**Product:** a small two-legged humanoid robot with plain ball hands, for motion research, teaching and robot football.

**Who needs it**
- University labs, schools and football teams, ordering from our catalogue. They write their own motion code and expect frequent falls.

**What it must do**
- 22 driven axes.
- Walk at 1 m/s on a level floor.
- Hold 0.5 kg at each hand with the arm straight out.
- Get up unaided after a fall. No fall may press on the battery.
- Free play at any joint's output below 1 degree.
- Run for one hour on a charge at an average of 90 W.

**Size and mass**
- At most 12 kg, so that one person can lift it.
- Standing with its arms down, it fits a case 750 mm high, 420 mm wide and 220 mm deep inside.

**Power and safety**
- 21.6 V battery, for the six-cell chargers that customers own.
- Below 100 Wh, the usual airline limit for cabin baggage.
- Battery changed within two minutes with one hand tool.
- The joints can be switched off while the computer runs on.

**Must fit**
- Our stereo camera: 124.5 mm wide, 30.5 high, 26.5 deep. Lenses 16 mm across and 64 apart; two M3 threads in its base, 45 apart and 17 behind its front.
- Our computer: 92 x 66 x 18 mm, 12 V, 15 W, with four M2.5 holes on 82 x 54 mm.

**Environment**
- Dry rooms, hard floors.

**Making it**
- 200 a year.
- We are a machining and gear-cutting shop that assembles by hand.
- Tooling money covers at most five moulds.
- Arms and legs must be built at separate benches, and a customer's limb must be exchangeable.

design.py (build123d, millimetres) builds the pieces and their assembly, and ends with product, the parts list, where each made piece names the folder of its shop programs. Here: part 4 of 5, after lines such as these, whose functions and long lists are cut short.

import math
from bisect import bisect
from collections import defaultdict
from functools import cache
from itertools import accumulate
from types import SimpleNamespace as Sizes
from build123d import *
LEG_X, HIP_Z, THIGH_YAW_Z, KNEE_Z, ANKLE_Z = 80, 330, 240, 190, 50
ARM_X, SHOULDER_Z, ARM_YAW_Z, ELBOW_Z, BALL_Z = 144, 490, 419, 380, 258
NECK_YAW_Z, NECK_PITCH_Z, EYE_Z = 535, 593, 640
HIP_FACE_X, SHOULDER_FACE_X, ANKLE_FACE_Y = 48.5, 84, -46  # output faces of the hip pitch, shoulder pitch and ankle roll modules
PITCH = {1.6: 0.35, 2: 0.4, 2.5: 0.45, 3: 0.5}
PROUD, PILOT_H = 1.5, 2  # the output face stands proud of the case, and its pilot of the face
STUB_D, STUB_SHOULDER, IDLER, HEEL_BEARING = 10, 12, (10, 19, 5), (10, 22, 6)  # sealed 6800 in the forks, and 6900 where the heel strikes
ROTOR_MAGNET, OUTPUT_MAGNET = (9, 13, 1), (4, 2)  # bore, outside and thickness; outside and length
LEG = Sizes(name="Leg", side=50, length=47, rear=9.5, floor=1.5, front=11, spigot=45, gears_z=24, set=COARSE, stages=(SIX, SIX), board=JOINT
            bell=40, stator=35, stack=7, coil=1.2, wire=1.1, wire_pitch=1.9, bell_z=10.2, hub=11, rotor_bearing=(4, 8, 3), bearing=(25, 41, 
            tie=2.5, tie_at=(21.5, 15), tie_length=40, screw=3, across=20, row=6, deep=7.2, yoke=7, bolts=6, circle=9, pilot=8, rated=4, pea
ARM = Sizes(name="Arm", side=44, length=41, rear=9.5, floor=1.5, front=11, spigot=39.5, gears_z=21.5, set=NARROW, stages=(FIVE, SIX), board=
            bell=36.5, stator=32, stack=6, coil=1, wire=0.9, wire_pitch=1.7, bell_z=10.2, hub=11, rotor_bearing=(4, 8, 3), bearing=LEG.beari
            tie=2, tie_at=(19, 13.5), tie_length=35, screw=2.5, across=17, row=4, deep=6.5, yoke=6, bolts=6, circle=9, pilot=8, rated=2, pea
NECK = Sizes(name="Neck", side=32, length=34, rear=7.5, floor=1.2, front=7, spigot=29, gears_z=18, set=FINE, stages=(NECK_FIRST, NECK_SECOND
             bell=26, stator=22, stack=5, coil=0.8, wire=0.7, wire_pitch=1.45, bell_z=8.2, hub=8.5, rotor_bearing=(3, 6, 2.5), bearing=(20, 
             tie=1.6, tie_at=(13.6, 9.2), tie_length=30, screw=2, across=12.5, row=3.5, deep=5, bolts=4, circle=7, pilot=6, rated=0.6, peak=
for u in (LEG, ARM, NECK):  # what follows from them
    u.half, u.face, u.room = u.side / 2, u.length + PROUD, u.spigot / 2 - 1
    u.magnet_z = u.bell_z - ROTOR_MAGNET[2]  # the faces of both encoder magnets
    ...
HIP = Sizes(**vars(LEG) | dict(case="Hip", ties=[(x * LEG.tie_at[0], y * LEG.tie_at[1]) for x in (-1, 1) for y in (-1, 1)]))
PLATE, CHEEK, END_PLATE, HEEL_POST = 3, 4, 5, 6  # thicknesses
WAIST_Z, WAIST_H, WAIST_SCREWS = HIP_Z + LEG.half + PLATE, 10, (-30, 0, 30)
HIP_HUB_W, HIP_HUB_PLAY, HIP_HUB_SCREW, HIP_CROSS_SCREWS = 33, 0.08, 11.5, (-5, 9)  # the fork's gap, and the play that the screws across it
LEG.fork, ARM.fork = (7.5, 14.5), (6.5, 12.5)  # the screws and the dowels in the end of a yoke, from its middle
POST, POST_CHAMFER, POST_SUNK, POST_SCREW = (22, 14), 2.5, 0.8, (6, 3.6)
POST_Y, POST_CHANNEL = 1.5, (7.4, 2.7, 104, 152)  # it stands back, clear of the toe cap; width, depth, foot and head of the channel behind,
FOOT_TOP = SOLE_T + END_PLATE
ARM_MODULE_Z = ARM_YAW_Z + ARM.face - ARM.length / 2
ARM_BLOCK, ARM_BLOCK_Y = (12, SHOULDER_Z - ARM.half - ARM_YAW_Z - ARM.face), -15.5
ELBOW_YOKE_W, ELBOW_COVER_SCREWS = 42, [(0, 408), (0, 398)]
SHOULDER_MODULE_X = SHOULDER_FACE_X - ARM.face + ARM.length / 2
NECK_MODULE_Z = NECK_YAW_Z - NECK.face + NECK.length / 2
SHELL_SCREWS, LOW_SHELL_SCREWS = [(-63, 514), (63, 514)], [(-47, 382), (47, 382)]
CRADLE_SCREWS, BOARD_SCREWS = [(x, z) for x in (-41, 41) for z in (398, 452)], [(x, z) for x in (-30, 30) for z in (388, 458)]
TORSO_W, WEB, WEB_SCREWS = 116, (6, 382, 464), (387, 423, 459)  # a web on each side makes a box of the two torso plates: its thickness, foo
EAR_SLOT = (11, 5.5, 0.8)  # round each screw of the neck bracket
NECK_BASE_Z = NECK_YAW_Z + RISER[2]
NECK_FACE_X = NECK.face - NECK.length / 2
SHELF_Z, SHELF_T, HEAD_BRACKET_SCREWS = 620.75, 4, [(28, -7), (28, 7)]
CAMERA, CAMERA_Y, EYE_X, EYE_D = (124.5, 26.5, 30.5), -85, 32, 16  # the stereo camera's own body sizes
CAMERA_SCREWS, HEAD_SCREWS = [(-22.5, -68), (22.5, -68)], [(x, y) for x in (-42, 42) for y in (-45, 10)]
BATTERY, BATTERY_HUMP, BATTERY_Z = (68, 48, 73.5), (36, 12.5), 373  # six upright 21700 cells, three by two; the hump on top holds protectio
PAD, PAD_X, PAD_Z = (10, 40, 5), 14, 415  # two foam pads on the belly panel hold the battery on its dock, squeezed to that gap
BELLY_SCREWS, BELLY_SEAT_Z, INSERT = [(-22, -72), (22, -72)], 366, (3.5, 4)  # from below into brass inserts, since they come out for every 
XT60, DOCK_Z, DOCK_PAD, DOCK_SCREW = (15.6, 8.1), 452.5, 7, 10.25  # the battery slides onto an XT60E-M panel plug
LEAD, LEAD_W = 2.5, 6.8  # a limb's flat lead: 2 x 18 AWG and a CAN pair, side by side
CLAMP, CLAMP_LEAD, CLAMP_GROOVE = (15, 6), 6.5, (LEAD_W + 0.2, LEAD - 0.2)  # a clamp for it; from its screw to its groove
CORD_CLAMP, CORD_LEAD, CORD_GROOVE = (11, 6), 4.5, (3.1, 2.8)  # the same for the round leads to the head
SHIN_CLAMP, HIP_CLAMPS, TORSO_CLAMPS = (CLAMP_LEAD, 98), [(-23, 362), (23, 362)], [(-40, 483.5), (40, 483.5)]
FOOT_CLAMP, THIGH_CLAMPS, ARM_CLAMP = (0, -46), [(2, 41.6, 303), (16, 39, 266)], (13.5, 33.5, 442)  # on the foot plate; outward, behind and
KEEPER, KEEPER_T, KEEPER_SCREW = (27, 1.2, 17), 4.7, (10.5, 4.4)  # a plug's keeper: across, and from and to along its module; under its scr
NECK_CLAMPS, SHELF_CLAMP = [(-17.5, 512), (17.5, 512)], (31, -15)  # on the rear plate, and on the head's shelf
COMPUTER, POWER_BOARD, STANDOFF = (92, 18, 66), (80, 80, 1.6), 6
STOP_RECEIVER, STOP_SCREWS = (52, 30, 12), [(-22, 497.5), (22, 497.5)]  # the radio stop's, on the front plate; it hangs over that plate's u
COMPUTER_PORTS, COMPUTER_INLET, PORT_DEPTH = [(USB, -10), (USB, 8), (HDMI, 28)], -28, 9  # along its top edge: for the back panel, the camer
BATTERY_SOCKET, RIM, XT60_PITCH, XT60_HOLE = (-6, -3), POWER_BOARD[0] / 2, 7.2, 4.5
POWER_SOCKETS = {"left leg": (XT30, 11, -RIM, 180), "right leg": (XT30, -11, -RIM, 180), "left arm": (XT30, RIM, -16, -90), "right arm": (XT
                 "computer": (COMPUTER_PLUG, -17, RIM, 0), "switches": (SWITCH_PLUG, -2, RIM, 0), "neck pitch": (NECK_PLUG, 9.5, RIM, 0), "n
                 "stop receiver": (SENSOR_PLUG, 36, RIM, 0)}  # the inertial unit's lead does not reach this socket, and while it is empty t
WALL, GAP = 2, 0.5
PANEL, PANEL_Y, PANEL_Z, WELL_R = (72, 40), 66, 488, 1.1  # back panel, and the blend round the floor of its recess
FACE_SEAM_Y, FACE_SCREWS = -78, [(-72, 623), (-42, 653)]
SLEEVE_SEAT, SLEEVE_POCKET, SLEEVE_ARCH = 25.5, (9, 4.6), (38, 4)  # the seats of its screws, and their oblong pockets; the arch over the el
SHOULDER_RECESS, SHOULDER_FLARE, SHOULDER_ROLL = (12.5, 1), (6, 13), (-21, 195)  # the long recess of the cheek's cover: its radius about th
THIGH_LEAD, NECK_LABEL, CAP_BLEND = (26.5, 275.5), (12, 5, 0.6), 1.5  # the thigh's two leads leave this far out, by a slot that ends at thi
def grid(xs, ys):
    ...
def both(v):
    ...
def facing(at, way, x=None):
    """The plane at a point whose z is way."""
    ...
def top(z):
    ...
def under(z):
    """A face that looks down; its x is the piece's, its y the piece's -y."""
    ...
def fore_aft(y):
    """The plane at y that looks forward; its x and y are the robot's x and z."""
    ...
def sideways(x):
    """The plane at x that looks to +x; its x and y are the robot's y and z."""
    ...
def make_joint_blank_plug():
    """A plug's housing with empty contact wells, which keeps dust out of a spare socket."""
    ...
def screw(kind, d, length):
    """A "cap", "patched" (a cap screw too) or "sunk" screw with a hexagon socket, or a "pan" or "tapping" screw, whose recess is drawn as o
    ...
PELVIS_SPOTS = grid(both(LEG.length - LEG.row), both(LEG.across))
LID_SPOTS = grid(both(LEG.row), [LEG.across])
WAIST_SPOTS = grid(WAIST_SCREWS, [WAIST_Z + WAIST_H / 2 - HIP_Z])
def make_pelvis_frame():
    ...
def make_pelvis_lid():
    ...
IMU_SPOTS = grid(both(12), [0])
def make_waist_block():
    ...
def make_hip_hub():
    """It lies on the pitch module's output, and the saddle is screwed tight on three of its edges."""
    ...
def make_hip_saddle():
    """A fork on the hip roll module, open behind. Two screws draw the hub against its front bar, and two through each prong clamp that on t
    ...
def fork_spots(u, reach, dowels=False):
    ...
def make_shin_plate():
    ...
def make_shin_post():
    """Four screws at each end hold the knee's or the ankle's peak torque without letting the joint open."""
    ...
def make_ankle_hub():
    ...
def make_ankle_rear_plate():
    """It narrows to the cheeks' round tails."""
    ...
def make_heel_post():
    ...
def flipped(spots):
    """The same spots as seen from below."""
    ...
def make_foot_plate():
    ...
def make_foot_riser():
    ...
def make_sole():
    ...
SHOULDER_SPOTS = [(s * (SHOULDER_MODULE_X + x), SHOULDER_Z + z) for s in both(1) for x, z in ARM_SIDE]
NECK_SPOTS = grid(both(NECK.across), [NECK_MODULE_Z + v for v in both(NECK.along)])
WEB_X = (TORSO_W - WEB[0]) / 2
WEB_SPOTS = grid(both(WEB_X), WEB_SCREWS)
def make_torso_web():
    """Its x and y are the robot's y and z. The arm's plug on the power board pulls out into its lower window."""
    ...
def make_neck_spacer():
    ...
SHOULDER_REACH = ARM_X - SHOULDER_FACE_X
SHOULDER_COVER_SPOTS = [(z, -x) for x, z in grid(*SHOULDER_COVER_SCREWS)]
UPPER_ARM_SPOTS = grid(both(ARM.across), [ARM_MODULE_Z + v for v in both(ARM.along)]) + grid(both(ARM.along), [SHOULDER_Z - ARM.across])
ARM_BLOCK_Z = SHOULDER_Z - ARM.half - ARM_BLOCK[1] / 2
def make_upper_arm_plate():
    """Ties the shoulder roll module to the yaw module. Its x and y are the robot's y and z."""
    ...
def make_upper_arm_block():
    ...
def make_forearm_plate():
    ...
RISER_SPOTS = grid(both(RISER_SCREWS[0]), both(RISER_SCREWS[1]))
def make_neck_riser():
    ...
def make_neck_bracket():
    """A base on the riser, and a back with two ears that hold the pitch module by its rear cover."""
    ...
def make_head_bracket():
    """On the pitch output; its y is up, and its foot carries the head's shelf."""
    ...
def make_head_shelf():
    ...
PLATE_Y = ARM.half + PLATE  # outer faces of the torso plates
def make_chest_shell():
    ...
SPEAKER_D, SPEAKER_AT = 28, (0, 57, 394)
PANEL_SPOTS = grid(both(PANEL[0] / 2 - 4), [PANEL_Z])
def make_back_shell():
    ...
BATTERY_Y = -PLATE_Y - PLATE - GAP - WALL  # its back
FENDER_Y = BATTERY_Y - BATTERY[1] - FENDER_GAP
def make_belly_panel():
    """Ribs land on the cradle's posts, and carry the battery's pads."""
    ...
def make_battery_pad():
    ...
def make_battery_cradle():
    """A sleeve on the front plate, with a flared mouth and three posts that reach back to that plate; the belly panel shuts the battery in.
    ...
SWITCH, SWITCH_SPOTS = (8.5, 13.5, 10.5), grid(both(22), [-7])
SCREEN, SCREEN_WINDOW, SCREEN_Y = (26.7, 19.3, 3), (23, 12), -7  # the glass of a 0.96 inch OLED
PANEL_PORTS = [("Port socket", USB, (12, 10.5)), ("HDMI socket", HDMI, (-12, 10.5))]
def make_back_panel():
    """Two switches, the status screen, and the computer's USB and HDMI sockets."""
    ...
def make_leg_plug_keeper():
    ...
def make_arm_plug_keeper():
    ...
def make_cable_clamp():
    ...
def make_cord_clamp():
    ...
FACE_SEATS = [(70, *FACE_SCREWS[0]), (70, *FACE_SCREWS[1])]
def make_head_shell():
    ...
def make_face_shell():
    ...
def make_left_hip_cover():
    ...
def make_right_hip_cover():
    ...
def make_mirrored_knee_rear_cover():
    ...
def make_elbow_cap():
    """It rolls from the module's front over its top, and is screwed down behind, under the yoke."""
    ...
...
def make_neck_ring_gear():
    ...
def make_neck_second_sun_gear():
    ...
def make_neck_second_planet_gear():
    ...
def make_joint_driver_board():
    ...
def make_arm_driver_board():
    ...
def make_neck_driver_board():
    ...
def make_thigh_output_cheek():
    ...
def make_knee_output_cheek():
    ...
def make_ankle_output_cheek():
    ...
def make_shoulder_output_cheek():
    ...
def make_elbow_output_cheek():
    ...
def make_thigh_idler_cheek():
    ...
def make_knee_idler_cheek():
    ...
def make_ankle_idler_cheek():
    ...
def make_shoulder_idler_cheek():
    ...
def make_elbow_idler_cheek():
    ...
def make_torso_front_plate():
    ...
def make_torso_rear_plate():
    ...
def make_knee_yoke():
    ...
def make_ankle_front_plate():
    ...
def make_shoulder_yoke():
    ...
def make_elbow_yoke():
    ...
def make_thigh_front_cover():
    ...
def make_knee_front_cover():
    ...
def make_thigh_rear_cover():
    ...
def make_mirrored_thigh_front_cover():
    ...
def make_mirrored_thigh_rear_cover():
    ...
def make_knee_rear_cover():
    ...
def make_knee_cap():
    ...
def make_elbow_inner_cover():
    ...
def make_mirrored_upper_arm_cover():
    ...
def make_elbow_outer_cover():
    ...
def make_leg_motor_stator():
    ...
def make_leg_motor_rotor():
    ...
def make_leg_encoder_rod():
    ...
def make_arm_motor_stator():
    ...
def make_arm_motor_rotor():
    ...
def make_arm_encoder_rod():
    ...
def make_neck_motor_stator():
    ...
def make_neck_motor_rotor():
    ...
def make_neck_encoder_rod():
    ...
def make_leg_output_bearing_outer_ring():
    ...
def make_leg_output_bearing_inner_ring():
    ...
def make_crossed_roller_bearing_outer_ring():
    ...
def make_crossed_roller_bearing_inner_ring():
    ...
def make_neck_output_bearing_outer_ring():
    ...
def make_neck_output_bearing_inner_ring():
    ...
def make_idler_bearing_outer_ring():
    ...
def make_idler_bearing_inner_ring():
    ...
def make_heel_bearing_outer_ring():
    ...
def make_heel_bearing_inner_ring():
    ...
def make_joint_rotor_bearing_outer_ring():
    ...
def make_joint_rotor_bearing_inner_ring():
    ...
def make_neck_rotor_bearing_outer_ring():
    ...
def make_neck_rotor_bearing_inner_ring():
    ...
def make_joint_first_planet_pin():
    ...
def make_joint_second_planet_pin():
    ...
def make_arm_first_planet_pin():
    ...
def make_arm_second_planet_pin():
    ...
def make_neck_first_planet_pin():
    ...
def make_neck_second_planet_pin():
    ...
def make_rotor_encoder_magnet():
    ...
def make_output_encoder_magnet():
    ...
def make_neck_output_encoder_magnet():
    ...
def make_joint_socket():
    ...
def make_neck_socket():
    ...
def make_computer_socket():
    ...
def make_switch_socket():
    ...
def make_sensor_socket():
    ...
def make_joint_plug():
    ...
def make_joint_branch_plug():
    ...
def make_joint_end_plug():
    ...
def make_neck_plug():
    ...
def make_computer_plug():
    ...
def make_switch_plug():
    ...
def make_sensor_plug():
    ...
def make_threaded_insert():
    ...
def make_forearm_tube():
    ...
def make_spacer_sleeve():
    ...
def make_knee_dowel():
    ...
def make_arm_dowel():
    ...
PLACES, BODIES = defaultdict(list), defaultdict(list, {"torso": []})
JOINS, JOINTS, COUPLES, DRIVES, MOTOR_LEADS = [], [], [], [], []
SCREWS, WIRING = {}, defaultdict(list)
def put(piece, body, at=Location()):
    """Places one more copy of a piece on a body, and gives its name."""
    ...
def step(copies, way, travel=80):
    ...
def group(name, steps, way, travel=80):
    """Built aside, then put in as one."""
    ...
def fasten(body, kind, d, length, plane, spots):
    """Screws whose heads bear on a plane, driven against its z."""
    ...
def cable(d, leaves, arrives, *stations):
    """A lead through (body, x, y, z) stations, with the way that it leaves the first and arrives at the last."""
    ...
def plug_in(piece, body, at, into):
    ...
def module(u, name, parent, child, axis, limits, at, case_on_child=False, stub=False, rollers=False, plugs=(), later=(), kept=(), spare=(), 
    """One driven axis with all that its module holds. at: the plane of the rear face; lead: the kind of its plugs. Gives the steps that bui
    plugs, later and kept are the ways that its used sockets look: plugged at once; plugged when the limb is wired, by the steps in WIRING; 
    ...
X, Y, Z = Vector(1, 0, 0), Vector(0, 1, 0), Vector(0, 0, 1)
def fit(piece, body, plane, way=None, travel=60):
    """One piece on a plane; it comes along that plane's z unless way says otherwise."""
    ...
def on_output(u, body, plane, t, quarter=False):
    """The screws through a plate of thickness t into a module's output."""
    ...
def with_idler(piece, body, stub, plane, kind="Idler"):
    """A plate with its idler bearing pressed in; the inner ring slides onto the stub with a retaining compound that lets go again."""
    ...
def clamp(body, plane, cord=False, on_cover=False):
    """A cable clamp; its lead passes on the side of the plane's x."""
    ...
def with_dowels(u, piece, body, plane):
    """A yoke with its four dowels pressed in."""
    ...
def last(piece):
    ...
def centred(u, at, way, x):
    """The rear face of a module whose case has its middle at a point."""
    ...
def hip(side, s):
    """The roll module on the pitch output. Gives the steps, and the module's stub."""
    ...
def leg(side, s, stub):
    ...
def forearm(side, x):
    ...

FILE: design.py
def arm(side, s):
    x, shoulder, upper, fork = s * ARM_X, f"{side} shoulder", f"{side} upper arm", f"{side} elbow fork"
    outer, inner = (facing((x + k * ARM.half, 0, 0), k * X, k * Y) for k in (s, -s))
    steps = [*group(f"{side} shoulder roll module", module(ARM, f"{side} shoulder roll", shoulder, upper, -s * Y, SHOULDER_ROLL, centred(ARM, (x, 0, SHOULDER_Z), -Y, X), case_on_child=True, stub=True, plugs=[-Z], lead="branch plug"), Z),
             fit("Upper arm plate", upper, outer), fasten(upper, "sunk", 2.5, 8, outer.offset(PLATE), UPPER_ARM_SPOTS[4:])]
    stub = (upper, last("Arm idler cover"))
    steps += [*group(f"{side} arm yaw module", module(ARM, f"{side} upper arm yaw", upper, fork, Z, (-150, 150), centred(ARM, (x, 0, ARM_MODULE_Z), -Z, X), later=[Y], lead="branch plug"), -Z),
              fit("Upper arm block", upper, Pos(x, ARM_BLOCK_Y, ARM_BLOCK_Z - ARM_BLOCK[1] / 2 + 0.2), -Y),
              fasten(upper, "sunk", 2.5, 8, outer.offset(PLATE), UPPER_ARM_SPOTS[:4] + [(s * ARM_BLOCK_Y, ARM_BLOCK_Z)]),
              fit("Upper arm plate", upper, inner), fasten(upper, "sunk", 2.5, 8, inner.offset(PLATE), UPPER_ARM_SPOTS + [(-s * ARM_BLOCK_Y, ARM_BLOCK_Z)])]

    steps += [fit("Upper arm cover" if s > 0 else "Mirrored upper arm cover", upper, Pos(x, 0, 0), Z, 110), *WIRING[f"{side} upper arm yaw"],
              *(fasten(upper, "cap", 2, 8, facing((x, k * SLEEVE_SEAT, 0), k * Y, -k * X), SLEEVE_SPOTS) for k in both(1))]

    face, yoke_spots = Plane((x, 0, ARM_YAW_Z), X, -Z), fork_spots(ARM, ARM_YAW_Z - ELBOW_Z)
    out, idle = (facing((x + k * ARM.half, 0, ELBOW_Z), k * X, k * Y) for k in (1, -1))
    steps += [*with_dowels(ARM, "Elbow yoke", fork, face), on_output(ARM, fork, face, ARM.yoke), fit("Elbow output cheek", fork, out), fasten(fork, "sunk", 2.5, 10, out.offset(CHEEK), yoke_spots),
              *group(f"{side} lower arm", forearm(side, x), -X), on_output(ARM, fork, out, CHEEK, True),
              *with_idler("Elbow idler cheek", fork, (f"{side} forearm", last("Arm idler cover")), idle), fasten(fork, "sunk", 2.5, 10, idle.offset(CHEEK), yoke_spots),
              *WIRING[f"{side} elbow"], *(move for k in both(1) for move in clamp(upper, facing((x + k * ARM_CLAMP[0], *ARM_CLAMP[1:]), Y, -k * X), on_cover=True))]
    for which, k in (("outer", s), ("inner", -s)):
        steps += [fit(f"Elbow {which} cover", fork, Pos(x, 0, 0) * Rot(0, 0, 90 - 90 * k), k * X), fasten(fork, "cap", 2, 8, facing((x + k * (ARM.half + CHEEK + 4), 0, 0), k * X, k * Y), ELBOW_COVER_SCREWS)]

    front, back = (facing((x, k * ARM.half, SHOULDER_Z), k * Y, -k * s * Z) for k in (-1, 1))
    hub, yoke_spots = facing((s * SHOULDER_FACE_X, 0, SHOULDER_Z), s * X, Y), fork_spots(ARM, SHOULDER_REACH)
    steps = [*with_dowels(ARM, "Shoulder yoke", shoulder, hub), on_output(ARM, shoulder, hub, ARM.yoke), fit("Shoulder output cheek", shoulder, front), fasten(shoulder, "sunk", 2.5, 10, front.offset(CHEEK), yoke_spots),
             *group(f"{side} arm", steps, Y), on_output(ARM, shoulder, front, CHEEK, True),
             *with_idler("Shoulder idler cheek", shoulder, stub, back), fasten(shoulder, "sunk", 2.5, 10, back.offset(CHEEK), yoke_spots)]
    for plane, k in ((front, -1), (back, 1)):
        steps += [fit("Shoulder cover" if k == -s else "Mirrored shoulder cover", shoulder, Pos(x, 0, SHOULDER_Z) * Rot(0, 0, 90 - 90 * s), k * Y), fasten(shoulder, "cap", 2, 8, plane.offset(CHEEK + 4), SHOULDER_COVER_SPOTS)]
    # The arm comes with a harness of its own, which ends in the open upper socket of the shoulder's pitch module
    return [*steps, *WIRING[f"{side} shoulder pitch"], *clamp("torso", facing((s * TORSO_CLAMPS[1][0], PLATE_Y, TORSO_CLAMPS[1][1]), Y, Z))]


def head():
    face = facing((NECK_FACE_X, 0, NECK_PITCH_Z), X, Y)
    camera, lenses = put("Stereo camera", "head"), [put("Camera lens", "head", fore_aft(CAMERA_Y).location * Pos(x, EYE_Z)) for x in both(EYE_X)]
    JOINS.extend([lens, camera, "glue"] for lens in lenses)  # they come fitted in the camera
    inside = [fit("Head shelf", "head", top(SHELF_Z)), step([camera, *lenses], Z), fasten("head", "sunk", 3, 8, under(SHELF_Z), flipped(CAMERA_SCREWS)),
              *clamp("head", Plane((*SHELF_CLAMP, SHELF_Z + SHELF_T), -X, Z), cord=True)]
    steps = [fit("Head shell", "head", Plane.XY), *group("camera on its shelf", inside, -Y, 100), fasten("head", "cap", 2.5, 8, under(SHELF_Z - 4), flipped(HEAD_SCREWS)),
             fit("Head bracket", "head", face, -Z), fasten("head", "cap", 2.5, 8, under(SHELF_Z - CHEEK), flipped(HEAD_BRACKET_SCREWS)), fit("Face shell", "head", Plane.XY, -Y),
             *(fasten("head", "tapping", 2.2, 6.5, facing((s * FACE_SEATS[0][0], 0, 0), s * X, s * Y), [(s * y, z) for y, z in FACE_SCREWS]) for s in both(1))]
    riser, base = top(NECK_YAW_Z), top(NECK_BASE_Z)
    return [fit("Neck riser", "neck", riser), on_output(NECK, "neck", riser, CHEEK), fit("Neck bracket", "neck", base), fasten("neck", "sunk", 2, 10, base.offset(END_PLATE), RISER_SPOTS),
            *group("neck pitch module", module(NECK, "neck pitch", "neck", "head", X, (-42, 37), centred(NECK, (0, 0, NECK_PITCH_Z), X, Y), plugs=[Z]), Z),
            *(fasten("neck", "sunk", 2, 6, facing((-NECK.along, k * (NECK.half + PLATE - EAR_SLOT[2]), NECK_PITCH_Z), k * Y, Z), grid(both(NECK.across), [0])) for k in both(1)),
            {"group": "whole head", "steps": steps}, {"put": ["@whole head"], "path": [[PILOT_H + 0.5, 0, 0], [0, 0, 60]]}, on_output(NECK, "head", face, CHEEK)]


def power_board(at):
    """The board with a socket and plug for each of its leads."""
    steps, face = [fit("Power board", "torso", at, -Y)], at * Pos(0, 0, POWER_BOARD[2])
    for name, (kind, x, y, turn) in POWER_SOCKETS.items():
        steps.append(fit(f"{kind.name} socket", "torso", here := face * Pos(x, y) * Rot(0, 0, turn) * Rot(0, 180, 0), -Y))
        plugged = plug_in(f"{kind.name} plug", "torso", here, last(f"{kind.name} socket"))
        if name.endswith("leg"):  # it comes with its leg, through the rear plate's lowest window
            WIRING[name].append({"put": plugged["put"], "path": [[0, 0, -5.2], [0, 50, 0]]})
        else:
            steps.append(plugged)
        JOINS.append([last(f"{kind.name} socket"), "Power board-1", "solder"])
    JOINS.extend([["Battery socket-1", "Power board-1", "solder"], ["Battery plug-1", "Battery socket-1", "press"]])  # the plug is held by its sprung contacts
    return [*steps, fit("Battery socket", "torso", face * Pos(*BATTERY_SOCKET), -Y), fit("Battery plug", "torso", face * Pos(*BATTERY_SOCKET, XT60_H), -Y)]


def trunk():
    t, steps = "torso", []
    for side, s in (("left", 1), ("right", -1)):
        steps += group(f"{side} hip pitch module", module(HIP, f"{side} hip pitch", t, f"{side} hip", X, (-169, 179), facing((0, 0, HIP_Z), s * X, Y), later=[Y], spare=[-Y], lead="branch plug"), s * X)
    for k in both(1):
        lid = Plane((0, 0, HIP_Z + k * LEG.half), k * X, k * Z)
        steps += [fit("Pelvis lid", t, lid), fasten(t, "sunk", 3, 8, lid.offset(PLATE), LID_SPOTS)]
    hips, stubs = zip(hip("left", 1), hip("right", -1))  # while a driver still reaches all round them
    steps += [*hips[0], *hips[1], fit("Waist block", t, top(WAIST_Z)), fit("Inertial unit", t, top(WAIST_Z + WAIST_H)), fasten(t, "cap", 2.5, 8, top(WAIST_Z + WAIST_H + 3), IMU_SPOTS)]

    flat = lambda k, y, z=0: facing((0, k * y, z), k * Y, -k * X)  # k: -1 looks forward, 1 back
    spacers = lambda plane, spots: step([put("Spacer sleeve", t, plane.location * Pos(*spot)) for spot in spots], plane.z_dir, 20)
    board, computer = fore_aft(ARM.half - STANDOFF), flat(1, PLATE_Y + STANDOFF)
    rear = [fit("Torso rear plate", t, flat(1, ARM.half)), spacers(fore_aft(ARM.half), BOARD_SCREWS), *group("fitted power board", power_board(board.location * Pos(*middle(BOARD_SCREWS))), -Y),
            fasten(t, "cap", 2.5, 12, board.offset(POWER_BOARD[2]), BOARD_SCREWS),
            *(s for x, z in NECK_CLAMPS for s in clamp(t, facing((x, PLATE_Y, z), Y, -math.copysign(1, x) * X), cord=True))]
    dock, inserts = flat(1, BATTERY_Y + DOCK_PAD, DOCK_Z), [put("Threaded insert", t, under(BELLY_SEAT_Z).location * Pos(*spot)) for spot in flipped(BELLY_SCREWS)]
    cradle = [fit("Battery cradle", t, Plane.XY), step(inserts, -Z, 10), fit("Battery dock", t, dock), fasten(t, "tapping", 2.2, 6.5, dock.offset(2), grid(both(DOCK_SCREW), [0]))]
    JOINS.extend([insert, "Battery cradle-1", "press"] for insert in inserts)  # knurled, and set in hot
    frame = lambda k: [fit("Pelvis frame", t, flat(k, LEG.half, HIP_Z)), fasten(t, "sunk", 3, 8, flat(k, LEG.half + PLATE, HIP_Z), PELVIS_SPOTS), fasten(t, "sunk", 3, 12, flat(k, LEG.half + PLATE, HIP_Z), WAIST_SPOTS)]
    steps += [*group("back plate with board", rear, Y), *frame(1)]
    for side, s in (("left", 1), ("right", -1)):
        steps += group(f"{side} shoulder pitch module", module(ARM, f"{side} shoulder pitch", t, f"{side} shoulder", X, (-150, 150), centred(ARM, (s * SHOULDER_MODULE_X, 0, SHOULDER_Z), s * X, Y), plugs=[-Z], later=[Z]), s * X)
    spacer = lambda k: fit("Neck spacer", t, flat(k, NECK.half, NECK_MODULE_Z), Z)
    hold = lambda k: [fasten(t, "sunk", 2.5, 8, flat(k, PLATE_Y), SHOULDER_SPOTS), fasten(t, "sunk", 2, 12, flat(k, PLATE_Y), NECK_SPOTS)]
    steps += [*(fit("Torso web", t, sideways(x - WEB[0] / 2), -Y) for x in both(WEB_X)), fasten(t, "sunk", 3, 10, flat(1, PLATE_Y), WEB_SPOTS),
              spacer(1), *group("neck yaw module", module(NECK, "neck yaw", t, "neck", Z, (-90, 90), centred(NECK, (0, 0, NECK_MODULE_Z), Z, Y), plugs=[X]), Z), *hold(1),
              spacer(-1), fit("Torso front plate", t, flat(-1, ARM.half)), *hold(-1), fasten(t, "sunk", 3, 10, flat(-1, PLATE_Y), WEB_SPOTS), *frame(-1),
              spacers(flat(1, PLATE_Y), CRADLE_SCREWS), fit("Computer", t, computer.location * Pos(*middle(CRADLE_SCREWS)), Y), fasten(t, "cap", 2.5, 12, computer.offset(1.6), CRADLE_SCREWS),
              *group("cradle with its dock", cradle, -Y), fasten(t, "cap", 2.5, 8, flat(-1, PLATE_Y + 5), CRADLE_SCREWS),
              fit("Stop receiver", t, flat(-1, PLATE_Y).location * Pos(*middle(STOP_SCREWS)), -Y), fasten(t, "patched", 2.5, 6, flat(-1, PLATE_Y + 3), STOP_SCREWS)]
    for port, x in COMPUTER_PORTS:
        steps.append(fit(f"{port.name} plug", t, computer.location * Pos(*middle(CRADLE_SCREWS)) * computer_port(x), Z, 12))
        JOINS.append([last(f"{port.name} plug"), "Computer-1", "press"])  # held by its springs

    panel = flat(1, PANEL_Y - WALL, PANEL_Z)
    fittings = [fit("Back panel", t, panel), step([put("Rocker switch", t, panel.offset(WALL).location * Pos(*spot)) for spot in SWITCH_SPOTS], Y, 30), fit("Status screen", t, panel.location * Pos(0, SCREEN_Y), -Y),
                step([put(piece, t, panel.offset(WALL).location * Pos(*spot)) for piece, _, spot in PANEL_PORTS], Y, 30)]
    back = [fit("Back shell", t, Plane.XY), fit("Speaker", t, facing(SPEAKER_AT, Y), -Y), *group("fitted back panel", fittings, Y), fasten(t, "tapping", 2.2, 6.5, flat(1, PANEL_Y), PANEL_SPOTS)]
    JOINS.extend([["Speaker-1", "Back shell-1", "glue"], *([f"{piece}-1", "Back panel-1", "glue"] for piece in ("Status screen", "Port socket", "HDMI socket")), *([f"Rocker switch-{k}", "Back panel-1", "snap"] for k in (1, 2))])
    pads = [put("Battery pad", t, flat(1, FENDER_Y, PAD_Z).location * Pos(x, 0)) for x in both(PAD_X)]
    belly = [fit("Belly panel", t, Plane.XY), step(pads, Y, 20)]
    JOINS.extend([pad, "Belly panel-1", "glue"] for pad in pads)
    shells = [fit("Chest shell", t, Plane.XY, -Y, 120), fasten(t, "patched", 2.5, 6, flat(-1, PLATE_Y + 3), SHELL_SCREWS), *group("fitted back shell", back, Y, 120),
              fasten(t, "patched", 2.5, 6, flat(1, PLATE_Y + 3), SHELL_SCREWS + LOW_SHELL_SCREWS),
              fit("Battery", t, Pos(0, BATTERY_Y, BATTERY_Z), -Y, 100), {"group": "padded belly panel", "steps": belly}, {"put": ["@padded belly panel"], "path": [[0, 0, -3.5], [0, -80, 0]]},
              fasten(t, "patched", 2.5, 6, under(BELLY_SEAT_Z - 3), flipped(BELLY_SCREWS))]
    return steps, shells, stubs


def lay_out():
    """Places every copy, and gives the order of assembly."""
    frame, shells, stubs = trunk()
    return [*frame, *leg("left", 1, stubs[0]), *leg("right", -1, stubs[1]), *arm("left", 1), *arm("right", -1), *shells, *head()]


def copies(piece, shape):
    return [at * shape for at in PLACES[piece]]


# ---------------------------------------------------------------- the product

ALLOY, STRONG_ALLOY = ("aluminium 6061-T6", "aluminium"), ("aluminium 7075-T6", "aluminium")
GEAR_STEEL, TOUGH_STEEL = ("case-hardening steel 16MnCr5", "steel"), ("alloy steel 42CrMo4", "steel")
NYLON, SHELL, RUBBER, BOARD = ("PA12", "#303032 plastic"), ("PC-ABS", "#303032 plastic"), ("rubber", "black rubber"), ("FR4", "black plastic")
FOAM = ("foam", "black rubber")
CAMERA_NAME = "USB stereo depth camera {} x {} x {}, 5 V 2 W".format(*CAMERA)
CAMERA_THREADS = [{"male": False, "d": 3, "pitch": PITCH[3], "from": [x, y, SHELF_Z + SHELF_T], "to": [x, y, SHELF_Z + SHELF_T + 6]} for x, y in CAMERA_SCREWS]
STANDARD = {"cap": "ISO4762 M{}x{}", "patched": "ISO4762 M{}x{}", "sunk": "ISO10642 M{}x{}", "pan": "ISO7045 M{}x{}", "tapping": "TAPPING {}x{}"}
TOLERANCES = {  # the hub's edges in the hip's fork, and the seats of the bearings' inner rings
    **{piece: {"features": [{"at": [2, y, 1], "place": 0.02} for y in both(width / 2)]} for piece, width in (("Hip hub", HIP_HUB_W - HIP_HUB_PLAY), ("Hip saddle", HIP_HUB_W))},
    **{f"{u.name} output flange": {"features": [{"at": [u.bearing[0] / 2, 0, u.retainer_z - 1], "size": "js6"}]} for u in (LEG, ARM, NECK)},
    **{piece: {"features": [{"at": [STUB_D / 2, 0, -PROUD - 1], "size": [-0.015, 0.015]}]} for piece in ("Leg idler cover", "Arm idler cover", "Heel post")}}


def made(name, kind):
    return {"folder": name.lower().replace(" ", "_"), "material": kind[0], "finish": kind[1]}


def bought(what, material, finish, grams, **more):
    return {"bought": what, "material": material, "finish": finish, "grams": grams, **more}


def motor(u):
    return f"frameless outer-rotor brushless motor {u.stator} x {u.stack}, 24 V, with thermistor, for two magnetic encoders"


def bearing(what, size, grams):
    return bought(what.format(*size), "bearing steel", "ground steel", grams)


def pin(d, length):
    return {"bought": f"ISO2338 {d}x{length}"}


def hard_pin(d, length):
    return bought(f"hardened dowel pin {d} m6 x {length}, steel, ISO 8734", "hardened steel, 60 HRC", "ground steel", round(7.85e-3 * math.pi / 4 * d * d * length, 2))


def end_magnet(gears):
    return bought(f"encoder ring magnet {OUTPUT_MAGNET[0]} x {gears.rod} x {OUTPUT_MAGNET[1]}, two poles, poled across (diametrically)", "neodymium", "nickel", 0.2)


# Each lead suits the crimps of its plug
NECK_LEAD, COMPUTER_LEAD, SIGNAL_LEAD = 1.1, 1.4, 0.8  # flat: 4 x 24 AWG for Pico-SPOX; 2 x 24 AWG and a 28 AWG USB pair for JST PH; 4 x 28 AWG for JST SH
CORD, BATTERY_LEAD, WIRE = 3, 3.5, 1  # round: the neck's has four PTFE cores of 24 AWG, 1.0 across; 14 AWG silicone; 26 AWG for JST GH


def on(body, x, s, *points):
    """Stations on one body, measured across from x toward the side s."""
    return [(body, x + s * u, y, z) for u, y, z in points]


def under_keeper(u, body, rear, along, out, aside=0.0):
    """Stations of a lead from its plug to the end of its keeper's tongue. rear: the middle of the module's rear face; along: its axis; out: the way that the socket looks."""
    start = Vector(rear) + along.cross(out) * aside + out * math.sqrt((u.half + LEAD / 2) ** 2 - aside ** 2)
    return [(body, *(start + along * z)) for z in (u.board.z, KEEPER[2] - 4, KEEPER[2] + 1)]

def leg_cables(side, s):
    """From module to module. Every loop that pays out as a joint turns is held at both ends, by a clamp or a plug's keeper. The knee's loop lies flat behind the covers, beside the shin's way."""
    t, hip, thigh, fork, shin, foot, x = "torso", *(f"{side} {link}" for link in ("hip", "thigh", "knee fork", "shin", "foot")), s * LEG_X
    u, over, pressed, pair = THIGH_LEAD[0], HIP_Z + LEG.half + 1.6, CLAMP_GROOVE[1] / 2, LEAD_W / 2
    (g, h), behind, back = (HIP_CLAMPS[1][0] - CLAMP_LEAD, HIP_CLAMPS[1][1]), LEG.half + PLATE + pressed, POST_Y + POST[1] / 2
    upper, lower = ([(a + CLAMP_LEAD, y + pressed, z + by) for by in (4, 0, -4)] for a, y, z in THIGH_CLAMPS)
    at_hip = lambda aside: under_keeper(LEG, hip, (x, LEG.length / 2, HIP_Z), -Y, Z, -s * aside)
    at_knee = lambda aside: under_keeper(LEG, shin, (x - LEG.length / 2, 0, KNEE_Z), X, Y, aside)
    tread = [(FOOT_CLAMP[0] + k, FOOT_CLAMP[1] + CLAMP_LEAD, FOOT_TOP + pressed) for k in (4, 0, -4)]
    return [cable(LEAD, Y, -Y, *on(t, 0, s, (9, 14.4, 378), (9, 28, 378), (8.5, 37, 368), (7, 38, 352), (5, 37.5, 340), (4.4, 28, 333.5))),
            cable(LEAD, Y, Y, *on(t, 0, s, (4.4, 28, 326.5), (8, 38, 327), (22.5, 44.5, 339.5), (32, 37, 355), (32.5, 37.5, h + 10.5), (24.5, 35.5, h + 15), (g + 1.5, 32, h + 11.5), (g, behind, h + 3), (g, behind, h - 3), (g, behind + 0.3, h - 8), (g, 33, 342),
                                      (18, 35, 321), (30, 35, 309.5), (42.5, 34.5, 320.5), (34, 38, 335.5), (21, 41, 327), (29, 43, 314), (42.5, 44, 320), (46, 45, 338)),
                  *on(hip, x, s, (-32, 43, 351), (-29, 34, over), (-29, 24, over), (-26, 6, over), (-20, -7, over), (-7, -9, over), (1.5, -3, over)), *at_hip(pair)[::-1]),
            cable(LEAD, -Y, -Y, *at_hip(-pair), *on(hip, x, s, (-8.5, -6.5, 358), (-22, -6, 361), (-24.5, 18, 357.5), (-25, 28, over), (-26.2, 38, over), (-20, 49, 351)),
                  *on(thigh, x, s, (0, 55, 338), (8, 48, 322), *upper, (11, 44.5, 289.5), (19.5, 43, 284), (u, 35, 285), (u, 16, 284.5), (u, 7.5, 284))),
            cable(LEAD, Y, -X, *on(thigh, x, s, (u, 7.5, 281.5), (u, 16, 281), (u - 0.5, 32.5, 281), (23.5, 38, 277), *lower, (28, 39, 250), (34, 36, 234), (32, 38, 216), (23, 40.5, 208), (14.5, 41, 218), (14, 41.5, 241), (21.5, 44.5, 251), (29, 44.5, 241)),
                  *on(fork, x, s, (22, 45, 222)), *on(shin, x, 1, *([(12, 44, 205), (11, 35, 196), (3, 28, 193.5)] if s > 0 else [(-12, 47.5, 205), (3, 43, 197.5), (4, 34, 193.5), (-0.5, 28, 193)])), *at_knee(pair)[::-1]),
            cable(LEAD, X, -X, *at_knee(-pair), *on(shin, x, 1, (4.5, 26, 182), (6.5, 25, 170), (0, 21, 159.5), (0, 12, 152), (0, back - pressed, 140), (0, back - pressed, 128), (0, back - pressed, 118),
                                                    (0, back + pressed, SHIN_CLAMP[1] + 5), (0, back + pressed, SHIN_CLAMP[1] - 3), (0, 13, 86), (0, 21, 80), (0, 26, 71), (-4, 27, 59), (-16.5, 26.8, 54))),
            cable(LEAD, X, Z, *under_keeper(LEG, shin, (x - LEG.length / 2, 0, ANKLE_Z), X, -Y), *on(shin, x, 1, (6, -29.5, 53), (17.5, -30.5, 47), (17.5, -32.5, 37), (6, -36, 30.5), (-4.5, -32.5, 25.5)),
                  *on(foot, x, 1, (-4, -20, 17), (16.5, -20.5, 15), (18.5, -33.5, 12.5), (13, -39, 11), *tread, (-18, -41.5, 12.5), (-27, -49, 19), (-28, -62, 27), (-28, -80, 30), (-27, -88.5, 36), (-26.8, -90, 43.2)))]


def arm_cables(side, s):
    """A fixed lead feeds the shoulder's pitch module, and the arm's harness leaves from that module's other socket. Both loops are held at both ends."""
    t, shoulder, upper, fork, lower, x = "torso", *(f"{side} {link}" for link in ("shoulder", "upper arm", "elbow fork", "forearm")), s * ARM_X
    (v, h), w, (a, y, z) = TORSO_CLAMPS[1], PLATE_Y + CLAMP_GROOVE[1] / 2, ARM_CLAMP
    held = lambda k: [(k * (a - CLAMP_LEAD), y + CLAMP_GROOVE[1] / 2, z + k * by) for by in (4, 0, -4)]
    return [cable(LEAD, Z, Z, *on(t, 0, s, (46, 11.8, 414.5), (46, 3.5, 462))),
            cable(LEAD, Z, -Y, *on(t, 0, s, (46, 0, 518), (44, 7, 527.5), (37, 21.5, 525.5), (22.5, 28.5, 512.5), (24.5, 27, 494), *((v + by, w, h + CLAMP_LEAD) for by in (-4, 0, 4)), (62, 27.5, SHOULDER_Z), (74, 32, SHOULDER_Z), (82, 37, SHOULDER_Z)),
                  *on(shoulder, 0, s, (91, 42, 495), (106, 41, 507), (123, 40, 499), (121.5, 41, 480), (106, 43, 481), (107.5, 46, 497), (127.5, 46, 492.5)),
                  *on(upper, x, s, (-15, 44, 470), (-24.5, 39, 450), (-25.5, 36, 429), (-17, 36.5, 418.5), (-8, 35.5, 426), *held(-1), (-6, 34.5, 456.5), (-4, 27, 464), (-3.2, 18.7, 464.5))),
            cable(LEAD, Y, (0, 1, -1), *on(upper, x, s, (0, 18.7, 463.5), (0, 26, 460.2))),
            cable(LEAD, (0, 3, -1), -X, *on(upper, x, s, (3.4, 28, 457), (5, 33, 453.5), *held(1), (8.5, 35, 425.5), (17.5, 36.5, 422), (25, 38, 429.5), (18.5, 41.5, 443), (9, 48.5, 440), (4.5, 46.5, 423)),
                  *on(fork, x, 1, (0, 43, 408)), *on(lower, x, 1, (6.5, 41, 394), (12, 33, 385), (7.5, 26, ELBOW_Z + 0.5)), *under_keeper(ARM, lower, (x - ARM.length / 2, 0, ELBOW_Z), X, Y)[::-1])]


def trunk_cables():
    """What ends on the back shell lies in a loop of 130 or more, so that the shell can be laid beside the robot."""
    t, (plug_x, plug_z) = "torso", (BATTERY_SOCKET[0], middle(BOARD_SCREWS)[1] + BATTERY_SOCKET[1] + XT60[1] / 2)
    top_x = {name: socket[1] for name, socket in POWER_SOCKETS.items()}
    (g, h), behind, (port_y, port_z) = (NECK_CLAMPS[1][0] - CORD_LEAD, NECK_CLAMPS[1][1]), PLATE_Y + CORD_GROOVE[1] / 2, (PLATE_Y + STANDOFF + 5.1, 478)
    shelf_x, shelf_y, shelf_z = SHELF_CLAMP[0] - CORD_LEAD, SHELF_CLAMP[1], SHELF_Z + SHELF_T + CORD_GROOVE[1] / 2
    (_, usb), (_, camera), (_, hdmi) = COMPUTER_PORTS
    return [*(cable(BATTERY_LEAD, Y, -Z, (t, x, BATTERY_Y + DOCK_PAD + 6, DOCK_Z), (t, x, -9.5, DOCK_Z - 3.3), (t, x - 1, -5.6, DOCK_Z - 13), (t, x + plug_x, -5.6, plug_z)) for x in both(XT60_PITCH / 2)),
            cable(NECK_LEAD, Z, Z, (t, top_x["neck yaw"], 12.6, 468), (t, 17.5, 0, 501)),
            cable(CORD, Z, -Y, *on(t, 0, 1, (top_x["neck pitch"], 12.6, 468), (7, 15, 479), (-3, 26, 488), (-11, 28, 498), (-g, behind, h - 4), (-g, behind, h + 4), (-12, 27, 533), (-8, 24.5, 546), (-7, 28, 557)),
                  *on("neck", 0, 1, (-9, 43, 566), (-11, 51, 581), (-12, 41, 597), (-13, 28, 606), (-13.6, 15, 612), (-13.6, 4.2, 610.5))),
            cable(CORD, Z, -Y, *on(t, 0, 1, (camera, port_y, port_z), (10, 31, 494), (g, behind, h - 4), (g, behind, h + 4), (12, 27, 533), (8, 24.5, 546), (4, 28, 557)), ("neck", 0, 46, 564), ("neck", -3, 57, 579), ("neck", 0, 46, 594),
                  *on("head", 0, 1, (5, 28, 605), (9, 23, 622), (16, 19, 633), (24, 7, 632), (shelf_x, shelf_y + 9, shelf_z + 0.5), (shelf_x, shelf_y, shelf_z), (shelf_x, shelf_y - 7, shelf_z + 0.5), (21, -31, 631), (6, -37, 638), (0, -48, EYE_Z), (0, CAMERA_Y + CAMERA[1], EYE_Z))),
            cable(COMPUTER_LEAD, Z, -Z, *on(t, 0, 1, (top_x["computer"], 11.6, 468), (-18, 15, 477), (-22, 24, 481), (-26, 33, 477), (COMPUTER_INLET, port_y, 468), (COMPUTER_INLET, port_y, 458))),
            *(cable(WIRE, Z, Y, *on(t, top_x["switches"], s, (1.9 - 1.25 * k, 12.3, 468), (1.9 - 1.25 * k, 20, 474)), *on(t, -1, s, (0.6, 33, 474 + 1.2 * k), (0.6, 44, 472 + 1.2 * k)),
                    *on(t, 0, s, (12, 54, 464 - 2 * k), (21, 54, 436), (29, 54, 424 - 2 * k), (37 + 2 * k, 54, 438), (38 + 2 * k, 47, 470), (32, 41, 481 + 5 * k), (24, 43, 481 + 5 * k), (22, 50.5, 481 + 5 * k))) for s, k in grid(both(1), (0, 1))),
            cable(CORD, -Y, -Z, *on(t, 0, -1, (12, 46, 498.5), (20, 35, 499), (40, 36, 499), (58, 40, 482), (62, 42, 450), (59, 42, 439), (50, 43, 435), (41, 42, 439), (38, 41, 450), (38, 38, 478), (30, 36, 491), (19.5, 34, 493), (11.5, 35, 486.5), (-usb, port_y, port_z))),
            cable(CORD, -Y, -Z, *on(t, 0, 1, (12, 46, 498.5), (22, 35, 500), (44, 35, 502), (64, 38, 482), (68, 38, 450), (65, 39, 439), (56, 40, 435), (47, 40, 439), (44, 40, 450), (48, 40, 478), (45.5, 38, 492), (36, 36.5, 495.5), (hdmi + 0.5, port_y, 490), (hdmi, port_y, port_z))),
            cable(SIGNAL_LEAD, -Y, -Z, *on(t, 0, 1, (0, 61, 481), (2, 55, 475), (14, 59, 458), (34, 60, 452), (41, 58, 445), (34, 58, 439), (10, 56, 446), (0, 51, 459), (-1, 44, 466), (-1, 36, 464), (-1, 33.5, 455))),
            *(cable(WIRE, X, -Y, *on(t, 0, 1, (6.7, 53, z), (30, 52, z), (50, 46, z + 6), (60, 42, z + 30), (54, 48, z + 44), (44, 50, z + 34), (36, 42, z + 16), (34, 32.6, z + 14))) for z in (392, 396)),
            cable(SIGNAL_LEAD, -X, X, *on(t, 0, -1, (8.5, 0, 375), (30, 0, 378), (44, 2, 392), (49, 3, 420), (50, 10, 432), (44, 12.9, 437))),
            cable(SIGNAL_LEAD, Z, -Y, *on(t, 0, 1, (top_x["stop receiver"], 12.9, 467), (35, 9, 478), (30, 0, 488), (18, -8, 493), (2, -11, 489), (-6, -12, 481), (0, -14, 475), (10, -17, 477), (15, -PLATE_Y, 480)))]


# Rails and what hangs on them
#   Battery, 21.6 V, 20 A lasting and 60 A briefly: from its dock by an XT60 lead to the power board, through its 30 A fuse and its shunt.
#   Joint rail, 21.6 V: switched on the power board by the joint switch in series with the radio stop's relay contact, either of which stops the joints,
#     and with a transistor that is off after the controller's start, and after every stop, until the controller has seen that switch open.
#     Each limb's lead has a fuse there, and carries a CAN FD pair as well:
#     each leg 15 A, for 6 modules of 2 A rated and 10 A peak; each arm 10 A, for 4 of 1 A and 5 A; each neck module 3 A, for 0.35 A and 2.6 A.
#     These are the phases' currents, of which the rail gives the share that the bridge is on. The controller holds a leg to 30 A briefly, which is what its plugs and fuse bear,
#     and the robot to the battery's limits by the shunt. A limb's current passes from lead to lead in the branch plugs; only the ankle roll's, and an arm's at its shoulder pitch module, pass through a board, which bears 10 A.
# A leg's bus ends in 120 ohm on the power board and in its last plug, the arms' in both elbows' plugs. The neck's leads are stubs of that one
#     In each module the driver board feeds the three phases, and reads both encoders and the winding's thermistor. There are no brakes.
#   Computer rail, 12 V 2 A: from the power board's converter, enabled by the computer switch; the same lead carries USB. The computer feeds its fan,
#   Sensor rail, 5 V 0.2 A: from the computer rail, for the inertial unit and the radio stop's receiver.
#   Logic, 3.3 V: the power board's controller and its CAN transceivers.
CABLES = [*trunk_cables(), *(lead for side, s in (("left", 1), ("right", -1)) for lead in leg_cables(side, s) + arm_cables(side, s))]

SHOW = [
    {"move": {"right shoulder roll": 120, "right upper arm yaw": 80, "right elbow": -60, "neck yaw": -35, "neck pitch": -12, "left shoulder roll": 15}, "seconds": 1.3},
    {"move": {"right elbow": 10, "neck yaw": 30}, "seconds": 0.6},
    {"move": {"right elbow": -60, "neck yaw": 0, "neck pitch": 25}, "seconds": 0.6},
    {"move": {"right shoulder roll": 20, "right upper arm yaw": 0, "right shoulder pitch": -45, "left shoulder pitch": 35, "left elbow": -70, "left upper arm yaw": -25,
              "right hip pitch": -5, "right knee": 85, "right ankle pitch": 15, "right hip roll": 8, "right ankle roll": -8}, "seconds": 1.2},
    {"move": {"right hip pitch": -65, "right knee": 10, "right ankle pitch": -20, "right thigh yaw": -20, "right shoulder pitch": 35, "left shoulder pitch": -50, "neck pitch": 0}, "seconds": 0.7},
    {"move": {"right hip pitch": 0, "right knee": 0, "right ankle pitch": 0, "right thigh yaw": 0, "right hip roll": 0, "right ankle roll": 0,
              "left hip pitch": -45, "left knee": 75, "left ankle pitch": -30, "left hip roll": 12, "left ankle roll": -12, "left thigh yaw": 20}, "seconds": 1},
    {"move": {f"{side} {joint}": 0 for side in ("left", "right") for joint in ("hip pitch", "hip roll", "thigh yaw", "knee", "ankle pitch", "ankle roll", "shoulder pitch", "shoulder roll", "upper arm yaw", "elbow")}, "seconds": 1},
]

if __name__ == "__main__":
    order = lay_out()
    assembly = Compound(children=[
        *copies("Leg housing", make_leg_housing()),  # Leg housing
        *copies("Leg front cover", make_leg_front_cover()),  # Leg front cover
        *copies("Leg rear cover", make_leg_rear_cover()),  # Leg rear cover
        *copies("Leg idler cover", make_leg_idler_cover()),  # Leg idler cover
        *copies("Hip housing", make_hip_housing()),  # Hip housing
        *copies("Hip front cover", make_hip_front_cover()),  # Hip front cover
        *copies("Hip rear cover", make_hip_rear_cover()),  # Hip rear cover
        *copies("Leg output flange", make_leg_output_flange()),  # Leg output flange
        *copies("Leg bearing retainer", make_leg_bearing_retainer()),  # Leg bearing retainer
        *copies("Leg sun shaft", make_leg_sun_shaft()),  # Leg sun shaft
        *copies("Leg carrier", make_leg_carrier()),  # Leg carrier
        *copies("Leg first planet gear", make_leg_first_planet_gear()),  # Leg first planet gear
        *copies("Arm housing", make_arm_housing()),  # Arm housing
        *copies("Arm front cover", make_arm_front_cover()),  # Arm front cover
        *copies("Arm rear cover", make_arm_rear_cover()),  # Arm rear cover
        *copies("Arm idler cover", make_arm_idler_cover()),  # Arm idler cover
        *copies("Arm output flange", make_arm_output_flange()),  # Arm output flange
        *copies("Arm sun shaft", make_arm_sun_shaft()),  # Arm sun shaft
        *copies("Arm carrier", make_arm_carrier()),  # Arm carrier
        *copies("Arm first planet gear", make_arm_first_planet_gear()),  # Arm first planet gear
        *copies("Neck housing", make_neck_housing()),  # Neck housing
        *copies("Neck front cover", make_neck_front_cover()),  # Neck front cover
        *copies("Neck rear cover", make_neck_rear_cover()),  # Neck rear cover
        *copies("Neck output flange", make_neck_output_flange()),  # Neck output flange
        *copies("Neck bearing retainer", make_neck_bearing_retainer()),  # Neck bearing retainer
        *copies("Neck sun shaft", make_neck_sun_shaft()),  # Neck sun shaft
        *copies("Neck carrier", make_neck_carrier()),  # Neck carrier
        *copies("Neck first planet gear", make_neck_first_planet_gear()),  # Neck first planet gear
        *copies("Joint ring gear", make_joint_ring_gear()),  # Joint ring gear
        *copies("Joint second sun gear", make_joint_second_sun_gear()),  # Joint second sun gear
        *copies("Joint second planet gear", make_joint_second_planet_gear()),  # Joint second planet gear
        *copies("Arm ring gear", make_arm_ring_gear()),  # Arm ring gear
        *copies("Arm second sun gear", make_arm_second_sun_gear()),  # Arm second sun gear
        *copies("Arm second planet gear", make_arm_second_planet_gear()),  # Arm second planet gear
        *copies("Neck ring gear", make_neck_ring_gear()),  # Neck ring gear
        *copies("Neck second sun gear", make_neck_second_sun_gear()),  # Neck second sun gear
        *copies("Neck second planet gear", make_neck_second_planet_gear()),  # Neck second planet gear
        *copies("Joint driver board", make_joint_driver_board()),  # Joint driver board
        *copies("Arm driver board", make_arm_driver_board()),  # Arm driver board
        *copies("Neck driver board", make_neck_driver_board()),  # Neck driver board
        *copies("Power board", make_power_board()),  # Power board
        *copies("Pelvis frame", make_pelvis_frame()),  # Pelvis frame
        *copies("Pelvis lid", make_pelvis_lid()),  # Pelvis lid
        *copies("Waist block", make_waist_block()),  # Waist block
        *copies("Hip hub", make_hip_hub()),  # Hip hub
        *copies("Hip saddle", make_hip_saddle()),  # Hip saddle
        *copies("Shin plate", make_shin_plate()),  # Shin plate
        *copies("Shin post", make_shin_post()),  # Shin post
        *copies("Ankle rear plate", make_ankle_rear_plate()),  # Ankle rear plate
        *copies("Ankle hub", make_ankle_hub()),  # Ankle hub
        *copies("Heel post", make_heel_post()),  # Heel post
        *copies("Foot plate", make_foot_plate()),  # Foot plate
        *copies("Foot riser", make_foot_riser()),  # Foot riser
        *copies("Neck spacer", make_neck_spacer()),  # Neck spacer
        *copies("Upper arm plate", make_upper_arm_plate()),  # Upper arm plate
        *copies("Upper arm block", make_upper_arm_block()),  # Upper arm block
        *copies("Forearm plate", make_forearm_plate()),  # Forearm plate
        *copies("Neck riser", make_neck_riser()),  # Neck riser
        *copies("Neck bracket", make_neck_bracket()),  # Neck bracket
        *copies("Head bracket", make_head_bracket()),  # Head bracket
        *copies("Head shelf", make_head_shelf()),  # Head shelf
        *copies("Thigh output cheek", make_thigh_output_cheek()),  # Thigh output cheek
        *copies("Knee output cheek", make_knee_output_cheek()),  # Knee output cheek
        *copies("Ankle output cheek", make_ankle_output_cheek()),  # Ankle output cheek
        *copies("Shoulder output cheek", make_shoulder_output_cheek()),  # Shoulder output cheek
        *copies("Elbow output cheek", make_elbow_output_cheek()),  # Elbow output cheek
        *copies("Thigh idler cheek", make_thigh_idler_cheek()),  # Thigh idler cheek
        *copies("Knee idler cheek", make_knee_idler_cheek()),  # Knee idler cheek
        *copies("Ankle idler cheek", make_ankle_idler_cheek()),  # Ankle idler cheek
        *copies("Shoulder idler cheek", make_shoulder_idler_cheek()),  # Shoulder idler cheek
        *copies("Elbow idler cheek", make_elbow_idler_cheek()),  # Elbow idler cheek
        *copies("Torso front plate", make_torso_front_plate()),  # Torso front plate
        *copies("Torso rear plate", make_torso_rear_plate()),  # Torso rear plate
        *copies("Torso web", make_torso_web()),  # Torso web
        *copies("Knee yoke", make_knee_yoke()),  # Knee yoke
        *copies("Ankle front plate", make_ankle_front_plate()),  # Ankle front plate
        *copies("Shoulder yoke", make_shoulder_yoke()),  # Shoulder yoke
        *copies("Elbow yoke", make_elbow_yoke()),  # Elbow yoke
        *copies("Chest shell", make_chest_shell()),  # Chest shell
        *copies("Back shell", make_back_shell()),  # Back shell
        *copies("Belly panel", make_belly_panel()),  # Belly panel
        *copies("Battery cradle", make_battery_cradle()),  # Battery cradle
        *copies("Battery pad", make_battery_pad()),  # Battery pad
        *copies("Back panel", make_back_panel()),  # Back panel
        *copies("Cable clamp", make_cable_clamp()),  # Cable clamp
        *copies("Cord clamp", make_cord_clamp()),  # Cord clamp
        *copies("Leg plug keeper", make_leg_plug_keeper()),  # Leg plug keeper
        *copies("Arm plug keeper", make_arm_plug_keeper()),  # Arm plug keeper
        *copies("Head shell", make_head_shell()),  # Head shell
        *copies("Face shell", make_face_shell()),  # Face shell
        *copies("Left hip cover", make_left_hip_cover()),  # Left hip cover
        *copies("Right hip cover", make_right_hip_cover()),  # Right hip cover
        *copies("Shoe", make_shoe()),  # Shoe
        *copies("Mirrored knee rear cover", make_mirrored_knee_rear_cover()),  # Mirrored knee rear cover
        *copies("Shoulder cover", make_shoulder_cover()),  # Shoulder cover
        *copies("Mirrored shoulder cover", make_mirrored_shoulder_cover()),  # Mirrored shoulder cover
        *copies("Forearm socket", make_forearm_socket()),  # Forearm socket
        *copies("Thigh front cover", make_thigh_front_cover()),  # Thigh front cover
        *copies("Mirrored thigh front cover", make_mirrored_thigh_front_cover()),  # Mirrored thigh front cover
        *copies("Knee front cover", make_knee_front_cover()),  # Knee front cover
        *copies("Thigh rear cover", make_thigh_rear_cover()),  # Thigh rear cover
        *copies("Mirrored thigh rear cover", make_mirrored_thigh_rear_cover()),  # Mirrored thigh rear cover
        *copies("Knee rear cover", make_knee_rear_cover()),  # Knee rear cover
        *copies("Knee cap", make_knee_cap()),  # Knee cap
        *copies("Elbow cap", make_elbow_cap()),  # Elbow cap
        *copies("Upper arm cover", make_upper_arm_cover()),  # Upper arm cover
        *copies("Mirrored upper arm cover", make_mirrored_upper_arm_cover()),  # Mirrored upper arm cover
        *copies("Elbow inner cover", make_elbow_inner_cover()),  # Elbow inner cover
        *copies("Elbow outer cover", make_elbow_outer_cover()),  # Elbow outer cover
        *copies("Sole", make_sole()),  # Sole
        *copies("Ball hand", make_ball_hand()),  # Ball hand
        *copies("Leg motor stator", make_leg_motor_stator()),  # Leg motor stator
        *copies("Leg motor rotor", make_leg_motor_rotor()),  # Leg motor rotor
        *copies("Leg encoder rod", make_leg_encoder_rod()),  # Leg encoder rod
        *copies("Arm motor stator", make_arm_motor_stator()),  # Arm motor stator
        *copies("Arm motor rotor", make_arm_motor_rotor()),  # Arm motor rotor
        *copies("Arm encoder rod", make_arm_encoder_rod()),  # Arm encoder rod
        *copies("Neck motor stator", make_neck_motor_stator()),  # Neck motor stator
        *copies("Neck motor rotor", make_neck_motor_rotor()),  # Neck motor rotor
        *copies("Neck encoder rod", make_neck_encoder_rod()),  # Neck encoder rod
        *copies("Leg output bearing outer ring", make_leg_output_bearing_outer_ring()),  # Leg output bearing outer ring
        *copies("Leg output bearing inner ring", make_leg_output_bearing_inner_ring()),  # Leg output bearing inner ring
        *copies("Crossed roller bearing outer ring", make_crossed_roller_bearing_outer_ring()),  # Crossed roller bearing outer ring
        *copies("Crossed roller bearing inner ring", make_crossed_roller_bearing_inner_ring()),  # Crossed roller bearing inner ring
        *copies("Neck output bearing outer ring", make_neck_output_bearing_outer_ring()),  # Neck output bearing outer ring
        *copies("Neck output bearing inner ring", make_neck_output_bearing_inner_ring()),  # Neck output bearing inner ring
        *copies("Idler bearing outer ring", make_idler_bearing_outer_ring()),  # Idler bearing outer ring
        *copies("Idler bearing inner ring", make_idler_bearing_inner_ring()),  # Idler bearing inner ring
        *copies("Heel bearing outer ring", make_heel_bearing_outer_ring()),  # Heel bearing outer ring
        *copies("Heel bearing inner ring", make_heel_bearing_inner_ring()),  # Heel bearing inner ring
        *copies("Joint rotor bearing outer ring", make_joint_rotor_bearing_outer_ring()),  # Joint rotor bearing outer ring
        *copies("Joint rotor bearing inner ring", make_joint_rotor_bearing_inner_ring()),  # Joint rotor bearing inner ring
        *copies("Neck rotor bearing outer ring", make_neck_rotor_bearing_outer_ring()),  # Neck rotor bearing outer ring
        *copies("Neck rotor bearing inner ring", make_neck_rotor_bearing_inner_ring()),  # Neck rotor bearing inner ring
        *copies("Joint first planet pin", make_joint_first_planet_pin()),  # Joint first planet pin
        *copies("Joint second planet pin", make_joint_second_planet_pin()),  # Joint second planet pin
        *copies("Arm first planet pin", make_arm_first_planet_pin()),  # Arm first planet pin
        *copies("Arm second planet pin", make_arm_second_planet_pin()),  # Arm second planet pin
        *copies("Neck first planet pin", make_neck_first_planet_pin()),  # Neck first planet pin
        *copies("Neck second planet pin", make_neck_second_planet_pin()),  # Neck second planet pin
        *copies("Rotor encoder magnet", make_rotor_encoder_magnet()),  # Rotor encoder magnet
        *copies("Output encoder magnet", make_output_encoder_magnet()),  # Output encoder magnet
        *copies("Neck output encoder magnet", make_neck_output_encoder_magnet()),  # Neck output encoder magnet
        *copies("Joint socket", make_joint_socket()),  # Joint socket
        *copies("Neck socket", make_neck_socket()),  # Neck socket
        *copies("Computer socket", make_computer_socket()),  # Computer socket
        *copies("Switch socket", make_switch_socket()),  # Switch socket
        *copies("Sensor socket", make_sensor_socket()),  # Sensor socket
        *copies("Joint plug", make_joint_plug()),  # Joint plug
        *copies("Joint branch plug", make_joint_branch_plug()),  # Joint branch plug
        *copies("Joint end plug", make_joint_end_plug()),  # Joint end plug
        *copies("Joint blank plug", make_joint_blank_plug()),  # Joint blank plug
        *copies("Neck plug", make_neck_plug()),  # Neck plug
        *copies("Computer plug", make_computer_plug()),  # Computer plug
        *copies("Switch plug", make_switch_plug()),  # Switch plug
        *copies("Sensor plug", make_sensor_plug()),  # Sensor plug
        *copies("Battery socket", make_battery_socket()),  # Battery socket
        *copies("Battery plug", make_battery_plug()),  # Battery plug
        *copies("Battery dock", make_battery_dock()),  # Battery dock
        *copies("Threaded insert", make_threaded_insert()),  # Threaded insert
        *copies("Computer", make_computer()),  # Computer
        *copies("Battery", make_battery()),  # Battery
        *copies("Inertial unit", make_inertial_unit()),  # Inertial unit
        *copies("Stop receiver", make_stop_receiver()),  # Stop receiver
        *copies("Stereo camera", make_stereo_camera()),  # Stereo camera
        *copies("Camera lens", make_camera_lens()),  # Camera lens
        *copies("Rocker switch", make_rocker_switch()),  # Rocker switch
        *copies("Status screen", make_status_screen()),  # Status screen
        *copies("Port socket", make_port_socket()),  # Port socket
        *copies("HDMI socket", make_hdmi_socket()),  # HDMI socket
        *copies("USB plug", make_usb_plug()),  # USB plug
        *copies("HDMI plug", make_hdmi_plug()),  # HDMI plug
        *copies("Speaker", make_speaker()),  # Speaker
        *copies("Forearm tube", make_forearm_tube()),  # Forearm tube
        *copies("Spacer sleeve", make_spacer_sleeve()),  # Spacer sleeve
        *copies("Knee dowel", make_knee_dowel()),  # Knee dowel
        *copies("Arm dowel", make_arm_dowel()),  # Arm dowel
        *copies("Cap screw M1.6x4 thread lock", screw("cap", 1.6, 4)),  # Cap screw M1.6x4 thread lock
        *copies("Cap screw M1.6x30 thread lock", screw("cap", 1.6, 30)),  # Cap screw M1.6x30 thread lock
        *copies("Cap screw M2x8 thread lock", screw("cap", 2, 8)),  # Cap screw M2x8 thread lock
        *copies("Cap screw M2x35 thread lock", screw("cap", 2, 35)),  # Cap screw M2x35 thread lock
        *copies("Cap screw M2.5x8 thread lock", screw("cap", 2.5, 8)),  # Cap screw M2.5x8 thread lock
        *copies("Cap screw M2.5x10 thread lock", screw("cap", 2.5, 10)),  # Cap screw M2.5x10 thread lock
        *copies("Cap screw M2.5x12 thread lock", screw("cap", 2.5, 12)),  # Cap screw M2.5x12 thread lock
        *copies("Cap screw M2.5x40 thread lock", screw("cap", 2.5, 40)),  # Cap screw M2.5x40 thread lock
        *copies("Cap screw M3x8 thread lock", screw("cap", 3, 8)),  # Cap screw M3x8 thread lock
        *copies("Cap screw M3x10 thread lock", screw("cap", 3, 10)),  # Cap screw M3x10 thread lock
        *copies("Pan head screw M2x5 thread lock", screw("pan", 2, 5)),  # Pan head screw M2x5 thread lock
        *copies("Cap screw M2.5x6 nylon patch", screw("patched", 2.5, 6)),  # Cap screw M2.5x6 nylon patch
        *copies("Countersunk screw M2x6 thread lock", screw("sunk", 2, 6)),  # Countersunk screw M2x6 thread lock
        *copies("Countersunk screw M2x8 thread lock", screw("sunk", 2, 8)),  # Countersunk screw M2x8 thread lock
        *copies("Countersunk screw M2x10 thread lock", screw("sunk", 2, 10)),  # Countersunk screw M2x10 thread lock
        *copies("Countersunk screw M2x12 thread lock", screw("sunk", 2, 12)),  # Countersunk screw M2x12 thread lock
        *copies("Countersunk screw M2.5x8 thread lock", screw("sunk", 2.5, 8)),  # Countersunk screw M2.5x8 thread lock
        *copies("Countersunk screw M2.5x10 thread lock", screw("sunk", 2.5, 10)),  # Countersunk screw M2.5x10 thread lock
        *copies("Countersunk screw M3x6 thread lock", screw("sunk", 3, 6)),  # Countersunk screw M3x6 thread lock
        *copies("Countersunk screw M3x8 thread lock", screw("sunk", 3, 8)),  # Countersunk screw M3x8 thread lock
        *copies("Countersunk screw M3x10 thread lock", screw("sunk", 3, 10)),  # Countersunk screw M3x10 thread lock
        *copies("Countersunk screw M3x12 thread lock", screw("sunk", 3, 12)),  # Countersunk screw M3x12 thread lock
        *copies("Countersunk screw M3x25 thread lock", screw("sunk", 3, 25)),  # Countersunk screw M3x25 thread lock
        *copies("Plastite screw 2.2x6.5", screw("tapping", 2.2, 6.5)),  # Plastite screw 2.2x6.5
        *copies("Plastite screw 2.2x9.5", screw("tapping", 2.2, 9.5)),  # Plastite screw 2.2x9.5
    ])

    product = {
        "name": "High Torque Mini Pi Plus humanoid robot",
        "yearly": 200,
        "pieces": {
            "Leg housing": made("Leg housing", ALLOY),
            "Leg front cover": made("Leg front cover", ALLOY),
            "Leg rear cover": made("Leg rear cover", ALLOY),
            "Leg idler cover": made("Leg idler cover", ALLOY),
            "Hip housing": made("Hip housing", ALLOY),
            "Hip front cover": made("Hip front cover", ALLOY),
